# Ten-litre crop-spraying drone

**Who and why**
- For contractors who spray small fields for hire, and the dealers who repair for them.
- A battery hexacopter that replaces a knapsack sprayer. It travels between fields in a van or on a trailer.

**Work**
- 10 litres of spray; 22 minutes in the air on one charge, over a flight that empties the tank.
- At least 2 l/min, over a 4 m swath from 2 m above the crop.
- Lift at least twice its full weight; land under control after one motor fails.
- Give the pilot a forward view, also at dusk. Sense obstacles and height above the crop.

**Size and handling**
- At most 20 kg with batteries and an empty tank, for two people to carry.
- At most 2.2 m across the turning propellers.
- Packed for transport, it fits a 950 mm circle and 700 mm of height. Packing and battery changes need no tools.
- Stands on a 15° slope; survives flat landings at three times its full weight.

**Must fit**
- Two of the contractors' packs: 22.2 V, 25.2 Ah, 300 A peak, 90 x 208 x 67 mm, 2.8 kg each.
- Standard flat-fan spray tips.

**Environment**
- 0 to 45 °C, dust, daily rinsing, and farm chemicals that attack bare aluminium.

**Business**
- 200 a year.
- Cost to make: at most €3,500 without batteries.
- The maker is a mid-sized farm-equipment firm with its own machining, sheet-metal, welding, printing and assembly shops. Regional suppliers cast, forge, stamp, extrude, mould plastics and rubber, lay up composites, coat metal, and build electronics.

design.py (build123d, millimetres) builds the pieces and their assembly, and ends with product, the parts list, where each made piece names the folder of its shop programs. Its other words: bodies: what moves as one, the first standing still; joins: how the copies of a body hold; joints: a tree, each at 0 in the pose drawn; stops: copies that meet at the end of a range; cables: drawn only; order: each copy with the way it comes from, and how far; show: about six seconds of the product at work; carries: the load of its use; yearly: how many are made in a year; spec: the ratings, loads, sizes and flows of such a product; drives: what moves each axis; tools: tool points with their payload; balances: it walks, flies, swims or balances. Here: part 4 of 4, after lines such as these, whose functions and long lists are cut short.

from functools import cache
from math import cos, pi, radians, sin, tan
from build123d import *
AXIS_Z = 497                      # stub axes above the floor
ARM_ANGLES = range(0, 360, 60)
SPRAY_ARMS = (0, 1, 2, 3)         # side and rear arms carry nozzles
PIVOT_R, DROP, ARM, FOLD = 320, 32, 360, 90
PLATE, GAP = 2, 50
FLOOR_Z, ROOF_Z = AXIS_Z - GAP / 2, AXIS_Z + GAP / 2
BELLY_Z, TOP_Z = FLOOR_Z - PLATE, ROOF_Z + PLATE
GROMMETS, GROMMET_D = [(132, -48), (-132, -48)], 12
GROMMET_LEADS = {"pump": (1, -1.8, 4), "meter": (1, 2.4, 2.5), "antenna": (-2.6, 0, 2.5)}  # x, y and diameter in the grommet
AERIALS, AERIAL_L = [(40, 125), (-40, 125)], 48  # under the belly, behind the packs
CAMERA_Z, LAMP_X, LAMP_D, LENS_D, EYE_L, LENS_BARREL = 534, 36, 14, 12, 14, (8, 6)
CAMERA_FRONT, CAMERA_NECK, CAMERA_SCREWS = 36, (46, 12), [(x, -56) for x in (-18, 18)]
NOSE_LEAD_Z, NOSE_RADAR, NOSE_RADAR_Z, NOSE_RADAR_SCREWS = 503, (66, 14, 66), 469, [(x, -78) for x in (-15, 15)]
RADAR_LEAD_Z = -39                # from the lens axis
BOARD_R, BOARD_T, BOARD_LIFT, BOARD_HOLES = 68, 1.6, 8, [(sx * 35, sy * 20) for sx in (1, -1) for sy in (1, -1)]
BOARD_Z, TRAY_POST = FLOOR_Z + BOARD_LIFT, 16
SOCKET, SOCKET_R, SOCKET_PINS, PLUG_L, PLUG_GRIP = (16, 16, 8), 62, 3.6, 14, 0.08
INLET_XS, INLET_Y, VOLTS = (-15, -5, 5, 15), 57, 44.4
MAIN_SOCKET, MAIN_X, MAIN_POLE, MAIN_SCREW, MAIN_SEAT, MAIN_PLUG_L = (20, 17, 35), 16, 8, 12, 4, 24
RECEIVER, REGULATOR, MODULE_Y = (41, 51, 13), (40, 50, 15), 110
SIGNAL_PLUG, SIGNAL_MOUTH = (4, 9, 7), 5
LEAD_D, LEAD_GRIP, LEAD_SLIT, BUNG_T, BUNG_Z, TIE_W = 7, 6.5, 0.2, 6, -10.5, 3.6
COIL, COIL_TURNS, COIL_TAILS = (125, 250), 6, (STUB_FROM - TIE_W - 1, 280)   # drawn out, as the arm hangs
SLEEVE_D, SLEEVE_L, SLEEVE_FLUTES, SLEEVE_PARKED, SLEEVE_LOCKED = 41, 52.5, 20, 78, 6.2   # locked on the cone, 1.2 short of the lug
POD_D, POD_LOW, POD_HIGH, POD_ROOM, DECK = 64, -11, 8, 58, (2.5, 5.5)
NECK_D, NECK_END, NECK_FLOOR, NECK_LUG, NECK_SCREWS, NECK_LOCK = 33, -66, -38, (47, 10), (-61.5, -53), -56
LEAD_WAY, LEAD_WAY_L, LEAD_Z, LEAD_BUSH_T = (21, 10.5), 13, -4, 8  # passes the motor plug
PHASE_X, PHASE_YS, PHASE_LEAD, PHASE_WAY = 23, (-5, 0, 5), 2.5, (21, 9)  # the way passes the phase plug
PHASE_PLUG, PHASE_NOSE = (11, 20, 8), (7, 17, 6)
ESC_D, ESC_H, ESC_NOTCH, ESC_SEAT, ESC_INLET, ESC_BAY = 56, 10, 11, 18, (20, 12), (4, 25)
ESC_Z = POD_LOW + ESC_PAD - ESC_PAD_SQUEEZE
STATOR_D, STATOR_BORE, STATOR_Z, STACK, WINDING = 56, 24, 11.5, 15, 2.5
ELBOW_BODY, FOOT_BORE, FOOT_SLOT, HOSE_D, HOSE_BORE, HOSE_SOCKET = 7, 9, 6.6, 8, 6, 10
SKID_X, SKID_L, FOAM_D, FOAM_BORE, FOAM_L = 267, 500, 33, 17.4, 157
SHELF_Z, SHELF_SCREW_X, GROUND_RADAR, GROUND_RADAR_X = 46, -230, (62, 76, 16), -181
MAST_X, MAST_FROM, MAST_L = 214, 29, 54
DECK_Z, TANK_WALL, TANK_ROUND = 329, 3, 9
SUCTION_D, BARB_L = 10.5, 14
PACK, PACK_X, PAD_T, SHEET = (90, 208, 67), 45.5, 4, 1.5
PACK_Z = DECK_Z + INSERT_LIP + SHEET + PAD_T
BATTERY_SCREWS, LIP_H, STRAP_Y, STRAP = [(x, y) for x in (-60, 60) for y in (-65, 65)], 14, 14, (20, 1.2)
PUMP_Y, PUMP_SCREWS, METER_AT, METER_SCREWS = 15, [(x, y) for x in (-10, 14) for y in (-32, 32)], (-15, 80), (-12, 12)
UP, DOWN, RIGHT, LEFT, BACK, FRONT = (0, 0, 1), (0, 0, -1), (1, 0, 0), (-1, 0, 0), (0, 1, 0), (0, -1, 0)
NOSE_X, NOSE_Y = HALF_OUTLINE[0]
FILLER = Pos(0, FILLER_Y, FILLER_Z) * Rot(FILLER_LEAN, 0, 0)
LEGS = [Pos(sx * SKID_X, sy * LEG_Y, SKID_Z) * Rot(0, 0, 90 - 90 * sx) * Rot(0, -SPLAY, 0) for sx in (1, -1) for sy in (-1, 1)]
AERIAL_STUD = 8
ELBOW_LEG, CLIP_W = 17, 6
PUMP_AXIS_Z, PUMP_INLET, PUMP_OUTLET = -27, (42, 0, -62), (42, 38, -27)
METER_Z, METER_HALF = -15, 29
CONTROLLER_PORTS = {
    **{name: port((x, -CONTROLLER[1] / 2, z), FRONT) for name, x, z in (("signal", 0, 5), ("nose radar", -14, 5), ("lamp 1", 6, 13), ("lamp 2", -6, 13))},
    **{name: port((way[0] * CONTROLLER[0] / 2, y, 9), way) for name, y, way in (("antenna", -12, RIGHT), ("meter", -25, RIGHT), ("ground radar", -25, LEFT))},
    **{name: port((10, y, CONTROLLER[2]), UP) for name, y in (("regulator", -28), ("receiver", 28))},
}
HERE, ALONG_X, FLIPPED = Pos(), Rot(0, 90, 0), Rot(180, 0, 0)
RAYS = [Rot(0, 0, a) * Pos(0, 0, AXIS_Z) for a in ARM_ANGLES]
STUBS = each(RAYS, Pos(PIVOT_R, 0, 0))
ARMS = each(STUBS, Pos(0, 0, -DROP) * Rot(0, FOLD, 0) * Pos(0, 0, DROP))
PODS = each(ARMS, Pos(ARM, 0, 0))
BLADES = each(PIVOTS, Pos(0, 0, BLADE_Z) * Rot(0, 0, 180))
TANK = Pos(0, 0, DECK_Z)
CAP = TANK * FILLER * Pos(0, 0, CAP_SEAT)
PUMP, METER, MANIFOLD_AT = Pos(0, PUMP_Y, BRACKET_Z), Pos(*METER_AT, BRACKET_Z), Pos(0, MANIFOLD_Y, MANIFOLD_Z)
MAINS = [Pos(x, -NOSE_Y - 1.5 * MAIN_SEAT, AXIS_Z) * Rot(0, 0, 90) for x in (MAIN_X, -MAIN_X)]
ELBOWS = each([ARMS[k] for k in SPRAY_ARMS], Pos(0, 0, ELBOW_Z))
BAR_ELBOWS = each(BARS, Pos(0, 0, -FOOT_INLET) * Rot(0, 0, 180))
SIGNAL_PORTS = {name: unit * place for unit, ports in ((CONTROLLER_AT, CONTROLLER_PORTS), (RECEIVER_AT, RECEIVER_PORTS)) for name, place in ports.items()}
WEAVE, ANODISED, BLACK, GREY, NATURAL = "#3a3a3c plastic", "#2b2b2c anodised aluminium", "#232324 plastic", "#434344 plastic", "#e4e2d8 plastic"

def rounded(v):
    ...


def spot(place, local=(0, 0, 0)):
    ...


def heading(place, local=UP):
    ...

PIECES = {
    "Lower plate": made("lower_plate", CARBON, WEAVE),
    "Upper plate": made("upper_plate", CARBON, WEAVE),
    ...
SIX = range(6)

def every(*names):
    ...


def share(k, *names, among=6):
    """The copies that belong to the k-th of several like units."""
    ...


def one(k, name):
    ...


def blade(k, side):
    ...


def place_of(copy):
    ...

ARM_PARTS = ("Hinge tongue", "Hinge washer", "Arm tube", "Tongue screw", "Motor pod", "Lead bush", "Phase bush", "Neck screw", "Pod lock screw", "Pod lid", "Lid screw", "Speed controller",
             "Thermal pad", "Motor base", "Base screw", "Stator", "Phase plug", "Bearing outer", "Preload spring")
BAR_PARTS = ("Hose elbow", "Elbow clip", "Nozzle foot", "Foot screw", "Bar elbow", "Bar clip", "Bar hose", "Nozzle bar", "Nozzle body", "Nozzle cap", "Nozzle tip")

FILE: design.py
ROTOR_PARTS = ("Bearing inner", "Bearing spacer", "Magnet ring", "Motor bell", "Balance weight", "Motor shaft", "Shaft washer", "Shaft screw", "Propeller hub", "Hub screw", "Hub plate",
               "Blade bush", "Blade washer", "Wave washer", "Blade bolt")
LOCK_TRAVEL, FREE_TRAVEL = SLEEVE_PARKED - SLEEVE_LOCKED, ARM + NECK_END - SLEEVE_PARKED - SLEEVE_L
BLADE_NAMES = [[f"blade {k + 1}{letter}" for letter in "ab"] for k in SIX]

BODIES, JOINTS, STOPS, DRIVES = {"frame": ["Lower plate-1"], "pump rotor": ["Pump rotor-1"]}, [], [], []
for k in SIX:
    arm, sleeve, rotor, fold, lock = (f"{word} {k + 1}" for word in ("arm", "sleeve", "rotor", "fold", "lock"))
    BODIES[arm] = share(k, *ARM_PARTS) + [one(6 + k, "Lead liner")] + (share(k, *BAR_PARTS, among=4) if k in SPRAY_ARMS else [])
    BODIES[sleeve], BODIES[rotor] = share(k, "Lock sleeve", "Sleeve ring"), share(k, *ROTOR_PARTS)
    JOINTS += [
        {"name": fold, "type": "hinge", "on": "frame", "moves": arm, "at": spot(STUBS[k], (0, 0, -DROP)), "axis": heading(STUBS[k], FRONT), "range": [0, FOLD]},
        {"name": lock, "type": "turn-slide", "on": arm, "moves": sleeve, "at": spot(ARMS[k], (SLEEVE_PARKED, 0, 0)), "axis": heading(ARMS[k], LEFT),
         "range": [-FREE_TRAVEL, LOCK_TRAVEL], "after": {fold: FOLD}, "holds_by": share(k, "Sleeve ring", "Arm tube")},
        {"name": rotor, "type": "hinge", "on": arm, "moves": rotor, "at": spot(PODS[k]), "axis": heading(PODS[k], UP if k % 2 else DOWN),
         "after": {fold: FOLD, **{name: 90 for name in BLADE_NAMES[k]}}},
    ]
    STOPS += [{"joint": fold, "at": at, "between": share(k, "Hinge tongue", "Hinge socket")} for at in (0, FOLD)]
    STOPS += [{"joint": lock + ".slide", "at": at, "between": share(k, "Lock sleeve", other)} for at, other in ((LOCK_TRAVEL, "Hinge socket"), (-FREE_TRAVEL, "Motor pod"))]
    # 180 rpm/V gives 0.053 N m per ampere. A propeller lifts 45 N at 4350 rpm with 1.1 N m, which hovers a full tank, and 105 N at 6500 rpm with 2.6 N m.
    # The peak takes 57 A in the phases; above 5500 rpm the controller's 48 A supply limit holds the torque down, to 2.6 N m at the top.
    DRIVES.append({"joint": rotor, "by": share(k, "Stator", "Magnet ring"), "rated": 1.5, "peak": 3, "speed": 39000})
    for side, name in enumerate(BLADE_NAMES[k]):
        BODIES[name] = [blade(k, side)]
        JOINTS.append({"name": name, "type": "hinge", "on": rotor, "moves": name, "at": spot(BLADES[2 * k + side]), "axis": heading(PODS[k], UP if side else DOWN),
                       "range": [0, 180], "after": {fold: FOLD}, "holds_by": [one(4 * k + 2 * side + 1, "Blade washer"), blade(k, side)]})
        STOPS += [{"joint": name, "at": at, "between": [blade(k, side), one(k, "Propeller hub")]} for at in (0, 180)]
JOINTS.append({"name": "pump", "type": "hinge", "on": "frame", "moves": "pump rotor", "at": spot(PUMP, (0, 0, PUMP_AXIS_Z)), "axis": RIGHT})
DRIVES.append({"joint": "pump", "by": ["Pump-1", "Pump rotor-1"], "rated": 0.15, "peak": 0.3, "speed": 21000})


def joined(how, many, few):
    """Joins each copy of many to the copy of few that it belongs to."""
    a, b = every(many), every(few)
    return [[copy, b[i * len(b) // len(a)], how] for i, copy in enumerate(a)]


JOINS = [
    *[j for pair in (("Clamp saddle", "Stub tube"), ("Clamp cap", "Stub tube"), ("Motor pod", "Arm tube"), ("Leg shoe", "Leg"), ("Tank mount", "Leg"), ("Skid tee", "Leg"), ("Skid tee", "Skid"))
      for j in joined("clamp", *pair)],
    ["Mast clamp-1", "Stub tube-1", "clamp"], ["Shelf clip-1", "Leg-3", "clamp"], ["Shelf clip-2", "Leg-4", "clamp"],
    # Epoxy, but pads, seal, hinge washers, receiver, regulator and flight controller hold by double-sided tape
    *[j for pair in (("Hinge socket", "Stub tube"), ("Hinge tongue", "Arm tube"), ("Hinge washer", "Hinge tongue"), ("Stator", "Motor base"), ("Thermal pad", "Speed controller"),
                     ("Nozzle bar", "Nozzle foot"), ("Nozzle body", "Nozzle bar"), ("Mast", "Mast clamp"), ("Antenna", "Mast"), ("Camera", "Camera housing"),
                     ("Lamp", "Camera housing"), ("Damping pad", "Controller tray"), ("Flight controller", "Damping pad"), ("Receiver", "Upper plate"),
                     ("Regulator", "Upper plate"), ("Canopy seal", "Upper plate"), ("Battery pad", "Battery tray"), ("Balance weight", "Motor bell"))
      for j in joined("glue", *pair)],
    # The plugs are pushed in by hand and hold by their sprung contacts
    *[j for pair in (("Motor shaft", "Motor bell"), ("Magnet ring", "Motor bell"), ("Bearing inner", "Motor shaft"), ("Blade bush", "Propeller hub"), ("Foot sleeve", "Skid"),
                     ("Motor plug", "Motor socket"), ("Battery plug", "Battery socket"), ("Strainer", "Outlet spigot"), ("Lead bush", "Motor pod"),
                     ("Stub bung", "Stub tube"), ("Phase bush", "Motor pod"), ("Vent pad", "Filler cap"), ("Vent valve", "Filler cap"),
                     ("Tank damper", "Tank mount"), ("Grommet", "Lower plate"), ("Radar grommet", "Lower plate"), ("Phase plug", "Speed controller"),
                     ("Lead coil", "Stub bung"), ("Bar hose", "Bar elbow"), ("Bar hose", "Nozzle body"))
      for j in joined("press", *pair)],
    *[[liner, half, "press"] for liner, half in zip(every("Lead liner"), every("Hinge socket", "Hinge tongue"))],
    *[[one(2 * k, "Bearing outer"), one(k, "Motor base"), "press"] for k in SIX],
    *[[plug, "Flight controller-1" if name in CONTROLLER_PORTS else "Receiver-1", "press"] for plug, name in zip(every("Signal plug"), SIGNAL_PORTS)],
    *[[one(k, "Hose elbow"), one(k, "Hinge tongue"), "press"] for k in SPRAY_ARMS],
    *joined("clamp", "Elbow clip", "Hose elbow"), *joined("clamp", "Bar clip", "Bar elbow"),
    *[[clip, tail, "clamp"] for clip, tail in zip(every("Manifold clip", "Pump clip", "Suction clip"),
                                                  [*every("Manifold barb", "End barb"), "Pump-1", "Flow meter-1", "Flow meter-1", "Suction barb-1", "Pump-1"])],
    *joined("weld", "Filler neck", "Tank"), *joined("weld", "Outlet boss", "Tank"), *joined("weld", "Tank boss", "Tank"),
    *joined("solder", "Motor socket", "Power board"), *joined("solder", "Arm fuse", "Power board"), *joined("tie", "Lead tie", "Lead coil"),
    *[[strap, other, "tie"] for strap in every("Battery strap") for other in every("Battery", "Battery tray")],
]


# Order of assembly. Screws in metal get medium thread locker, those of shaft, hub and blades the strong kind; the manifold's tails get PTFE tape.
# Tails in acetal get 1 N m, the suction tail 2 N m: about 1 kN, where their threads strip at 2.2 kN or more and the line's pressure pulls with 23 N.
# The covers' seams and collars are bedded in neutral silicone; the sleeves' rings and threads get silicone grease.

def put(copies, way=UP, travel=30):
    """Each copy comes in along way in its own coordinates; those that come the same way share a step."""
    steps = {}
    for copy in copies:
        steps.setdefault(tuple(heading(place_of(copy), way)), []).append(copy)
    return [{"put": some, "from": list(direction), "travel": travel} for direction, some in steps.items()]


def led(copy, frame, *moves):
    """Several straight moves (way, distance) in a frame, from the copy's place outward."""
    return {"put": [copy], "path": [rounded(Vector(heading(frame, way)) * far) for way, far in moves]}


def group(name, first, steps, way, travel=60):
    """Builds a unit on the copy first, then brings it in along way."""
    return [{"group": name, "steps": [{"put": [first]}, *steps]}, {"put": ["@" + name], "from": list(way), "travel": travel}]


def drive_steps(k):
    """Each bearing is pressed by its tight ring, and the lower inner ring is backed from below as the shaft goes in.
    Bell, shaft and magnet ring are balanced as one, with putty, to G6.3 at 6500 rpm: 1.2 g mm.
    The stator is bonded with its leads over the deck's slot, and its plug is passed down through that; the controller's plug is passed out through the neck.
    The phase plug is pushed home in plain sight, and only then does the lid close."""
    up = heading(PODS[k])
    lower, upper = ([one(2 * k + i, ring) for ring in ("Bearing outer", "Bearing inner")] for i in (0, 1))
    bell = [*put(share(k, "Motor shaft"), UP, 40), *put(share(k, "Magnet ring"), DOWN, 40), *put(share(k, "Balance weight"), DOWN),
            *put(upper, DOWN), *put(share(k, "Bearing spacer"), DOWN)]
    return [
        *group(f"stator {k + 1}", one(k, "Motor base"), [*put(lower, DOWN), *put(share(k, "Preload spring")), *put(share(k, "Stator"))], up),
        *put(share(k, "Base screw")), *put(share(k, "Phase bush"), DOWN),
        *group(f"bell {k + 1}", one(k, "Motor bell"), bell, up),
        *put(share(k, "Shaft washer"), DOWN), *put(share(k, "Shaft screw")),
        *put(share(k, "Speed controller"), DOWN), led(one(k, "Phase plug"), PODS[k], (RIGHT, PHASE_NOSE[0] + 1), (DOWN, 30)),
        *put(share(k, "Thermal pad"), DOWN), *put(share(k, "Pod lid"), DOWN), *put(share(k, "Lid screw")), *put(share(k, "Lead bush"), DOWN, 45),
    ]


def nozzle_steps(k):
    down = heading(PODS[k], DOWN)
    steps = [*group(f"bar hose {k + 1}", one(k, "Bar elbow"), put([one(k, "Bar hose")], DOWN), down, 40), *put([one(k, "Bar clip")]), *put([one(k, "Nozzle bar")], DOWN, 110),
             *[step for name in ("Nozzle body", "Nozzle tip", "Nozzle cap") for step in put([one(k, name)], DOWN, 40)]]
    return [*group(f"nozzle {k + 1}", one(k, "Nozzle foot"), steps, down), *put(share(k, "Foot screw", among=4), UP, 15)]


def elbow_steps(k):
    """Into the lug's window, then down through its web."""
    return [led(one(k, "Hose elbow"), ARMS[k], (UP, 13), (RIGHT, 30)), *put(share(k, "Elbow clip", among=4), UP, 12)]


def arm_steps(k):
    outward = heading(ARMS[k], RIGHT)
    steps = [
        *put(share(k, "Hinge tongue"), LEFT, 50), *put([one(6 + k, "Lead liner")]), *put(share(k, "Tongue screw", "Hinge washer")),
        *group(f"sleeve {k + 1}", one(k, "Lock sleeve"), put(share(k, "Sleeve ring"), UP, 15), outward, ARM),
        *group(f"drive {k + 1}", one(k, "Motor pod"), drive_steps(k), outward),
        *put(share(k, "Neck screw", "Pod lock screw")),
        *(nozzle_steps(k) + elbow_steps(k) if k in SPRAY_ARMS else []),
    ]
    return [
        *group(f"outer arm {k + 1}", one(k, "Arm tube"), steps, heading(STUBS[k], RIGHT), 300),
        *put(share(k, "Hinge pin"), DOWN, 50), *put(share(k, "Pin clip"), LEFT, 12),
        *lead_steps(k),
    ]


def lead_steps(k):
    """Plug and coil, pulled long, have passed tube, hinge and stub. Bung, plug and tie are fitted through the bay in the upper plate, the tie on the lead's mark."""
    return [{"put": [one(k, "Lead coil")], "in_place": "threaded"}, led(one(k, "Stub bung"), RAYS[k], (LEFT, 12), (UP, 70)),
            led(one(k, "Motor plug"), RAYS[k], (RIGHT, 8), (UP, 70)), {"put": [one(k, "Lead tie")], "in_place": "tied"}]


def stub_steps(k):
    steps = [*put(share(k, "Hinge socket"), RIGHT, 60), *put(share(k, "Socket screw")), *put([one(k, "Lead liner")], UP, 70)]
    if k == 0:
        steps += [*put(every("Mast clamp"), LEFT, 140), *put(every("Mast screw")), *put(every("Mast nut"))]
    return group(f"stub {k + 1}", one(k, "Stub tube"), steps, UP, 60)


def leg_steps(k):
    """The leg is pushed up to the shoulder and pinched while the shoe is still free to close."""
    return group(f"leg {k + 1}", one(k, "Leg shoe"), [*put([one(k, "Leg")], DOWN, 60), *put(share(k, "Shoe pinch screw", among=4), UP, 15)], DOWN, 30)


def propeller_steps(k):
    """The two blades are a matched pair, and are only replaced as one. Each rotor is then run up, and trimmed with tape on its hub to G6.3: 2.8 g mm."""
    washers, lower_first = share(k, "Blade washer"), (1, 0) if k % 2 else (0, 1)
    hub = group(f"hub {k + 1}", one(k, "Propeller hub"), put(share(k, "Blade bush")), heading(PODS[k]))
    layers = [share(k, "Hub screw"), washers[0::2], *[[blade(k, side)] for side in lower_first],
              washers[1::2], share(k, "Wave washer"), share(k, "Hub plate"), share(k, "Blade bolt")]
    return [*hub, *[step for layer in layers for step in put(layer)]]


def in_turn(*names, way=UP, travel=30):
    return [step for name in names for step in put(every(name), way, travel)]


CAMERA_STEPS = [*in_turn("Camera", "Lamp"), *in_turn("Obstacle radar", way=FRONT), *in_turn("Obstacle radar screw")]
BOARD_STEPS = in_turn("Motor socket", "Arm fuse")
PUMP_STEPS = [*put(["Pump-1", "Pump rotor-1"], DOWN), *in_turn("Flow meter", way=DOWN), *in_turn("Pump screw"),
              *in_turn("Pump clip", travel=10), *put(["Suction clip-2"])]
OUTLET_STEPS = [*in_turn("Strainer", "Outlet gasket"), *in_turn("Outlet nut", "Drain cock", way=DOWN, travel=50),
                *group("suction tail", "Suction barb-1", in_turn("Suction ring", way=DOWN, travel=12), BACK, 30)]
TANK_STEPS = [
    *put(every("Tank boss", "Tank insert")), *in_turn("Outlet boss", way=DOWN), *in_turn("Filler neck"),
    *in_turn("Battery tray", "Battery tray screw", "Battery pad"),
    *group("pump", "Pump bracket-1", [*group("manifold", "Manifold-1", in_turn("Manifold barb", "End barb", "Manifold clip"), FRONT), *in_turn("Manifold screw", travel=12), *PUMP_STEPS], DOWN),
    *in_turn("Bracket screw"),
    *group("outlet", "Outlet spigot-1", OUTLET_STEPS, DOWN), *put(["Suction clip-1"], UP, 10),
    *group("cap", "Filler cap-1", [*in_turn("Vent valve", "Cap gasket", way=DOWN, travel=40), *in_turn("Vent pad")], heading(CAP), 80),
    {"put": ["Cap tether-1"], "in_place": "threaded"},
]
ORDER = [
    {"put": ["Lower plate-1"]}, *in_turn("Grommet", "Radar grommet"), *in_turn("Aerial", way=DOWN), *in_turn("Aerial nut"),
    *in_turn("Crossbar", way=DOWN), *[step for k in range(len(LEGS)) for step in leg_steps(k)], *in_turn("Shoe screw", "Standoff"), *put(every("Standoff screw")[:8]),
    *in_turn("Board spacer"), *group("board", "Power board-1", BOARD_STEPS, UP), *in_turn("Board screw", "Tray post"),
    *in_turn("Controller tray", "Tray screw", "Damping pad", "Flight controller"),
    # Each stub is laid onto the tip of its lower lock screw. The upper one finds its hole while the cap still floats; only then are clamps and caps drawn tight.
    *in_turn("Clamp saddle", way=DOWN), *in_turn("Saddle screw"), *put(every("Stub lock screw")[:6]),
    *put(every("Side cover")[:2], DOWN), *[step for k in SIX for step in stub_steps(k)], *in_turn("Clamp cap"), *put(every("Side cover")[2:]),
    *group("nose", "Nose cover-1", [*group("camera", "Camera housing-1", CAMERA_STEPS, FRONT), *in_turn("Housing screw")], FRONT),
    *group("tail", "Tail cover-1", [*in_turn("Battery socket", way=LEFT), *in_turn("Battery socket screw")], BACK),
    *in_turn("Upper plate", travel=60), *put(every("Stub lock screw")[6:]), *in_turn("Clamp bolt", travel=40), *in_turn("Cap screw", "Cover screw"), *put(every("Standoff screw")[8:]),
    *in_turn("Tank mount", way=DOWN, travel=300),
    *put(every("Tank damper")[0::2], travel=6), *put(every("Tank damper")[1::2], travel=6),
    *group("tank", "Tank-1", TANK_STEPS, DOWN, 320), *in_turn("Damper sleeve"), *in_turn("Mount washer", travel=8), *in_turn("Mount screw"),
    *in_turn("Mount pinch screw", travel=20),
    *in_turn("Shelf clip", way=DOWN, travel=80), *in_turn("Clip screw", "Clip nut"),
    *in_turn("Skid tee", way=DOWN, travel=45), *in_turn("Skid", travel=SKID_L), *in_turn("Skid screw", "Tee screw", "Tee nut"), *in_turn("Foot sleeve", travel=FOAM_L + 10),
    *group("terrain radar", "Radar shelf-1", in_turn("Terrain radar", "Terrain radar screw"), DOWN, 40), *in_turn("Shelf screw"),
    *[step for k in SIX for step in arm_steps(k)],
    *in_turn("Mast", "Antenna", "Receiver", "Regulator"), *in_turn("Signal plug", way=RIGHT, travel=7), *in_turn("Canopy post", "Canopy seal"), *in_turn("Canopy", travel=100), *in_turn("Canopy screw"),
    *[{"put": [pack], "path": [[0, 0, LIP_H], [0, 260, 0]]} for pack in every("Battery")],
    *[{"put": [strap], "in_place": "tied"} for strap in every("Battery strap")], *in_turn("Battery plug", way=RIGHT),
    *[step for k in SIX for step in propeller_steps(k)],
]


# Cables and hoses

def via(body, place, *points):
    return [[body, spot(place, point), heading(place, way)] for point, way in points]


def cable(d, finish, *runs):
    return {"d": d, "finish": finish, "through": [point for run in runs for point in run]}


def lead(d, *points, finish="black rubber"):
    return cable(d, finish, via("frame", HERE, *points))


def barb_tip(copy, sense):
    return spot(place_of(copy), (0, 0, BARB_L)), heading(place_of(copy), (0, 0, sense))


def arm_lead(k):
    """One round, jacketed cord from the plug to the controller's potting, held by the tie at the bung and by the pod's bush; its coil lies between these two runs.
    The coil keeps it taut across the hinge, and draws the 45 mm that a fold frees back into the stub."""
    plug = (SOCKET_R + SOCKET[0] / 2 + PLUG_L, 0, BOARD_Z + BOARD_T + SOCKET[2] / 2 - AXIS_Z)
    return [cable(LEAD_D, "black rubber", via("frame", RAYS[k], (plug, RIGHT), ((COIL_TAILS[0], 0, BUNG_Z), RIGHT))),
            cable(LEAD_D, "black rubber", via("frame", RAYS[k], ((COIL_TAILS[1], 0, 0), RIGHT), ((PIVOT_R - 8, 0, LEAD_Z), RIGHT)),
                  via(f"arm {k + 1}", ARMS[k], *[((x, 0, LEAD_Z), RIGHT) for x in (-2, ARM - 100, ARM - ESC_INLET[0])]))]


def phase_leads(k):
    """The winding's own ends in silicone sleeving, down through the deck's bush to their plug."""
    return [cable(PHASE_LEAD, "black rubber", via(f"arm {k + 1}", PODS[k], ((PHASE_X, y, STATOR_Z - WINDING), DOWN), ((PHASE_X, y, DECK[0]), DOWN),
                                                  ((ESC_BAY[0] + PHASE_PLUG[0], y, ESC_Z + ESC_H / 2), LEFT))) for y in PHASE_YS]


MANIFOLD_OUTLETS = ("End barb-1", "Manifold barb-1", "Manifold barb-2", "End barb-2")


def hoses(k):
    """From the manifold up to the elbow at the hinge, and from there to the nozzle bar. The rising hose's bow takes up the fold."""
    side, floor = (1, 1, -1, -1)[k], Rot(0, 0, ARM_ANGLES[k])
    low = ((175, -28, 148), (1, 0.25, 0.15)) if k in (0, 3) else ((120, -52, 140), (1, 0.35, 0.1))
    (x, y, z), (dx, dy, dz) = low
    rising = via("frame", floor, ((x, side * y, z), (dx, side * dy, dz)), ((234 if k in (0, 3) else 220, -8 * side, 194), UP), ((196, 0, 400), (-0.1, 0, 1)))
    arm = f"arm {k + 1}"
    return [cable(HOSE_D, NATURAL, via("frame", HERE, barb_tip(MANIFOLD_OUTLETS[k], 1)), rising, via(arm, ELBOWS[k], ((0, 0, -58), UP), ((0, 0, -ELBOW_LEG), UP))),
            cable(HOSE_D, NATURAL, via(arm, ELBOWS[k], ((ELBOW_LEG, 0, 0), RIGHT), ((265, 0, 0), RIGHT)), via(arm, BAR_ELBOWS[k], ((ELBOW_LEG, 0, 0), LEFT)))]


def through_grommet(side, x, y, way):
    gx, gy = GROMMETS[0]
    return [((side * (gx + x), gy + y, BELLY_Z + PLATE / 2 + way[2] * z), way) for z in (-2.5, 2.5)]


def down_the_side(side, x, y):
    """Through a grommet, and down beside the hose, to which it is tied; the ties are left out"""
    return [((side * 108, -53, 503), (side, 0, 0)), *through_grommet(side, x, y, DOWN), ((side * 160, -20 + y, 440), (side, 0.6, -0.6)), ((side * 188, -10 + y, 398), (side * 0.2, 0, -1)), ((side * 218, -12 + y, 215), (side * 0.05, 0, -1))]


def plugged(name, way=LEFT):
    """The back of a signal plug, for a lead that arrives there or, with RIGHT, leaves it."""
    return spot(SIGNAL_PORTS[name], (SIGNAL_PLUG[0], 0, 0)), heading(SIGNAL_PORTS[name], way)


def through_nose(x):
    return (x, NOSE_Y + 4, NOSE_LEAD_Z), BACK


BOARD_TOP, EYE_BACK = BOARD_Z + BOARD_T, NOSE_Y - CAMERA_FRONT + EYE_L
OUTLETS = {"regulator": (-13, -56), "signal": (0, -44), "pump": (13, -56)}   # on the power board


def supply_leads(x, side, pole):
    """From a pack to its plug, and from the socket to the board's pad at x; plus is the upper pole."""
    socket, z, half = MAINS[side < 0], pole * MAIN_POLE, MAIN_SOCKET[0] / 2
    outside = ((side * PACK_X, PACK[1] / 2, PACK_Z + 35 - z), BACK), ((side * 26, 222 + z, 455), UP), (spot(socket, (half + MAIN_PLUG_L, 0, z)), FRONT)
    inside = (spot(socket, (-half, 0, z)), FRONT), ((x, 108, AXIS_Z + z), FRONT), ((x, INLET_Y + 22, BOARD_TOP + 22), FRONT), ((x, INLET_Y, BOARD_TOP), DOWN)
    return [lead(6.5, *outside), lead(6.5, *inside, finish="red rubber" if pole > 0 else "black rubber")]

# Rails and what they feed:
#   44.4 V (50.4 full), hovering 41 A empty and 79 A full, 290 A for seconds: two 6S 25.2 Ah packs, joined in series on the power board
#     by 8 AWG leads. The anti-spark plugs at the tail are the isolator; the motors stop on the handset's guarded switch, on disarming or on loss of signal.
#     Rotors 1 to 6: one controller each, in its pod, by a 60 A fuse on the board, the arm lead (XT60I, 13 A hovering, with the pulse signal) and the stator's three leads with their sealed plug.
#     Each controller limits its supply current to 48 A, so that the six together stay under the 300 A of packs and plugs.
#     Pump, 1.4 A: its own controller, by the pump lead from a fused outlet. Power module: from a second fused outlet.
#   12 V 3 A from the power module, switched by the flight controller's ports: two lamps, obstacle radar, terrain radar.
#   5 V 3 A from the power module: flight controller, and through its ports antenna, flow meter and receiver, which feeds the camera.
#   The receiver sends the camera's video and the controller's telemetry (voltage, flow, radars) to the handset, by two aerials under the belly.
#   The motors are sensorless and have no brakes. Pulse signals go from the flight controller to the board by the signal lead.
CABLES = [
    *[c for x, side, pole in zip(INLET_XS, (-1, -1, 1, 1), (-1, 1, -1, 1)) for c in supply_leads(x, side, pole)],
    *[c for k in SIX for c in arm_lead(k) + phase_leads(k)],
    lead(3, ((*OUTLETS["signal"], BOARD_TOP), (0, -0.4, 1)), ((0, -52, 498), UP), plugged("signal")),
    lead(3.5, ((*OUTLETS["regulator"], BOARD_TOP), UP), ((*OUTLETS["regulator"], 514), UP), ((-13, REGULATOR[1] / 2 - MODULE_Y, TOP_Z + 8), FRONT)),
    lead(3, ((10, REGULATOR[1] / 2 - MODULE_Y, TOP_Z + 9), BACK), ((10, -40, TOP_Z + 11), BACK), plugged("regulator")),
    lead(3, plugged("controller", RIGHT), ((10, 40, TOP_Z + 11), FRONT), plugged("receiver")),
    *[lead(2, ((s * 15, MODULE_Y - RECEIVER[1] / 2, TOP_Z + 7), FRONT), ((s * 20, 62, 520), DOWN), ((s * 23, 100, 503), BACK), ((x, y, FLOOR_Z + 20), DOWN), ((x, y, BELLY_Z + AERIAL_STUD), DOWN))
      for s, (x, y) in zip((1, -1), AERIALS)],
    lead(2.5, ((MAST_X, 0, AXIS_Z + MAST_FROM + MAST_L - 10), DOWN), ((MAST_X, 0, AXIS_Z + 31.5), DOWN), ((MAST_X - 9, 0, AXIS_Z + 22.5), LEFT),
         ((185, -22, AXIS_Z + 4), (-0.5, -0.3, -1)), ((158, -40, BELLY_Z - 12), LEFT), *through_grommet(1, *GROMMET_LEADS["antenna"][:2], UP), ((104, -50, 512), LEFT), plugged("antenna")),
    lead(2.5, ((0, EYE_BACK, CAMERA_Z), BACK), ((0, NOSE_Y - 6, CAMERA_Z - 16), DOWN), ((0, NOSE_Y - 6, NOSE_LEAD_Z + 10), DOWN), through_nose(0),
         ((-3, -75, 513), BACK), ((-6, -30, TOP_Z + 4), BACK), plugged("camera")),
    *[lead(2, ((s * LAMP_X, EYE_BACK, CAMERA_Z), BACK), ((s * 22, NOSE_Y - 8, CAMERA_Z), (-s, 0, 0)), ((s * 6, NOSE_Y - 6, NOSE_LEAD_Z + 12), DOWN), through_nose(s * 6), plugged(name))
      for s, name in ((1, "lamp 1"), (-1, "lamp 2"))],
    lead(3, *[((0, NOSE_Y + y, CAMERA_Z + RADAR_LEAD_Z), BACK) for y in (-CAMERA_NECK[1], 10)], plugged("nose radar")),
    lead(3, plugged("ground radar", RIGHT), ((-70, -53, 506), LEFT), *down_the_side(-1, 0, 0), ((-205, -52, 100), DOWN),
         ((GROUND_RADAR_X - 10, -GROUND_RADAR[1] / 2, SHELF_Z + 11), BACK)),
    lead(4, ((*OUTLETS["pump"], BOARD_TOP), UP), ((34, -55, 503), RIGHT), *down_the_side(1, *GROMMET_LEADS["pump"][:2]), ((165, 5, 160), (-1, 0.15, -0.1)), ((61, PUMP_Y, 160), LEFT)),
    lead(2.5, plugged("meter", RIGHT), ((70, -53, 509), RIGHT), *down_the_side(1, *GROMMET_LEADS["meter"][:2]), ((160, 30, 166), (-1, 0.6, 0)), ((30, 118, 166), LEFT),
         ((METER_AT[0], METER_AT[1] + 17, 166), FRONT)),
    lead(12, barb_tip("Suction barb-1", 1), ((26, -20, 82), (0.5, 0.85, 0)), (spot(PUMP, PUMP_INLET), UP), finish=NATURAL),
    lead(HOSE_D, (spot(PUMP, PUMP_OUTLET), BACK), (spot(METER, (METER_HALF, 0, METER_Z)), LEFT), finish=NATURAL),
    lead(HOSE_D, (spot(METER, (-METER_HALF, 0, METER_Z)), LEFT), ((-80, 40, 172), FRONT), ((-70, -21, 178), (0.5, -0.85, 0)), barb_tip("Manifold barb-3", -1), finish=NATURAL),
    *[hose for k in SPRAY_ARMS for hose in hoses(k)],
]


def flow(bar, bore, start, end):
    return {"of": "water", "bar": bar, "bore": bore, "in": start, "out": end}


def in_barb(copy):
    return spot(place_of(copy), (0, 0, BARB_L - 1))


# The hoses join these passages: tank, pump, flow meter, manifold, and the four bars. Hoses are drawn up to the tails' tips
# The four 015 tips pass 2.5 l/min at 3.5 bar; larger tips under the same caps pass more, toward the pump's open 5 l/min.
# With tips clogged, the pump's bypass holds the line to 4.5 bar.
FLOWS = [
    flow(0, 5, spot(TANK * FILLER, (0, 0, 10)), in_barb("Suction barb-1")),
    *[flow(3.5, 3, in_barb("Manifold barb-3"), in_barb(copy)) for copy in MANIFOLD_OUTLETS],
    *[flow(3.5, 0.9, spot(BAR_ELBOWS[k], (ELBOW_LEG - 1, 0, 0)), spot(place_of(one(k, "Nozzle tip")), (0, 0, -27.2))) for k in SPRAY_ARMS],
]


def all_arms(word, value, ending=""):
    return {f"{word} {k + 1}{ending}": value for k in SIX}


product = {
    "name": "Spraying hexacopter, 10 litres",
    "yearly": 200,
    "pieces": PIECES,
    "bodies": BODIES,
    "joins": JOINS,
    "joints": JOINTS,
    "stops": STOPS,
    "drives": DRIVES,
    "tools": [{"on": "Tank-1", "at": [0, -49, DECK_Z - 74], "payload_kg": 10}],
    "balances": True,
    "cables": CABLES,
    "order": ORDER,
    "show": [
        {"move": all_arms("fold", FOLD), "seconds": 1.5},
        {"move": {**all_arms("lock", LOCK_TRAVEL, ".slide"), **all_arms("blade", 90, "a"), **all_arms("blade", 90, "b")}, "seconds": 1.2},
        {"light": True, "seconds": 0.3},
        {"move": {**all_arms("rotor", 1800), "pump": 1800}, "seconds": 3, "steady": True},
    ],
    "carries": [{"on": ["Tank-1"], "newtons": 100}],
    # The watts are the mean of a flight that empties the tank. A full tank moves the centre of mass 19 mm forward: 5% more on the front rotors.
    "spec": {"grams": 17800, "volts": VOLTS, "watts": 2650, "run_hours": 0.37, "flows": FLOWS},
}
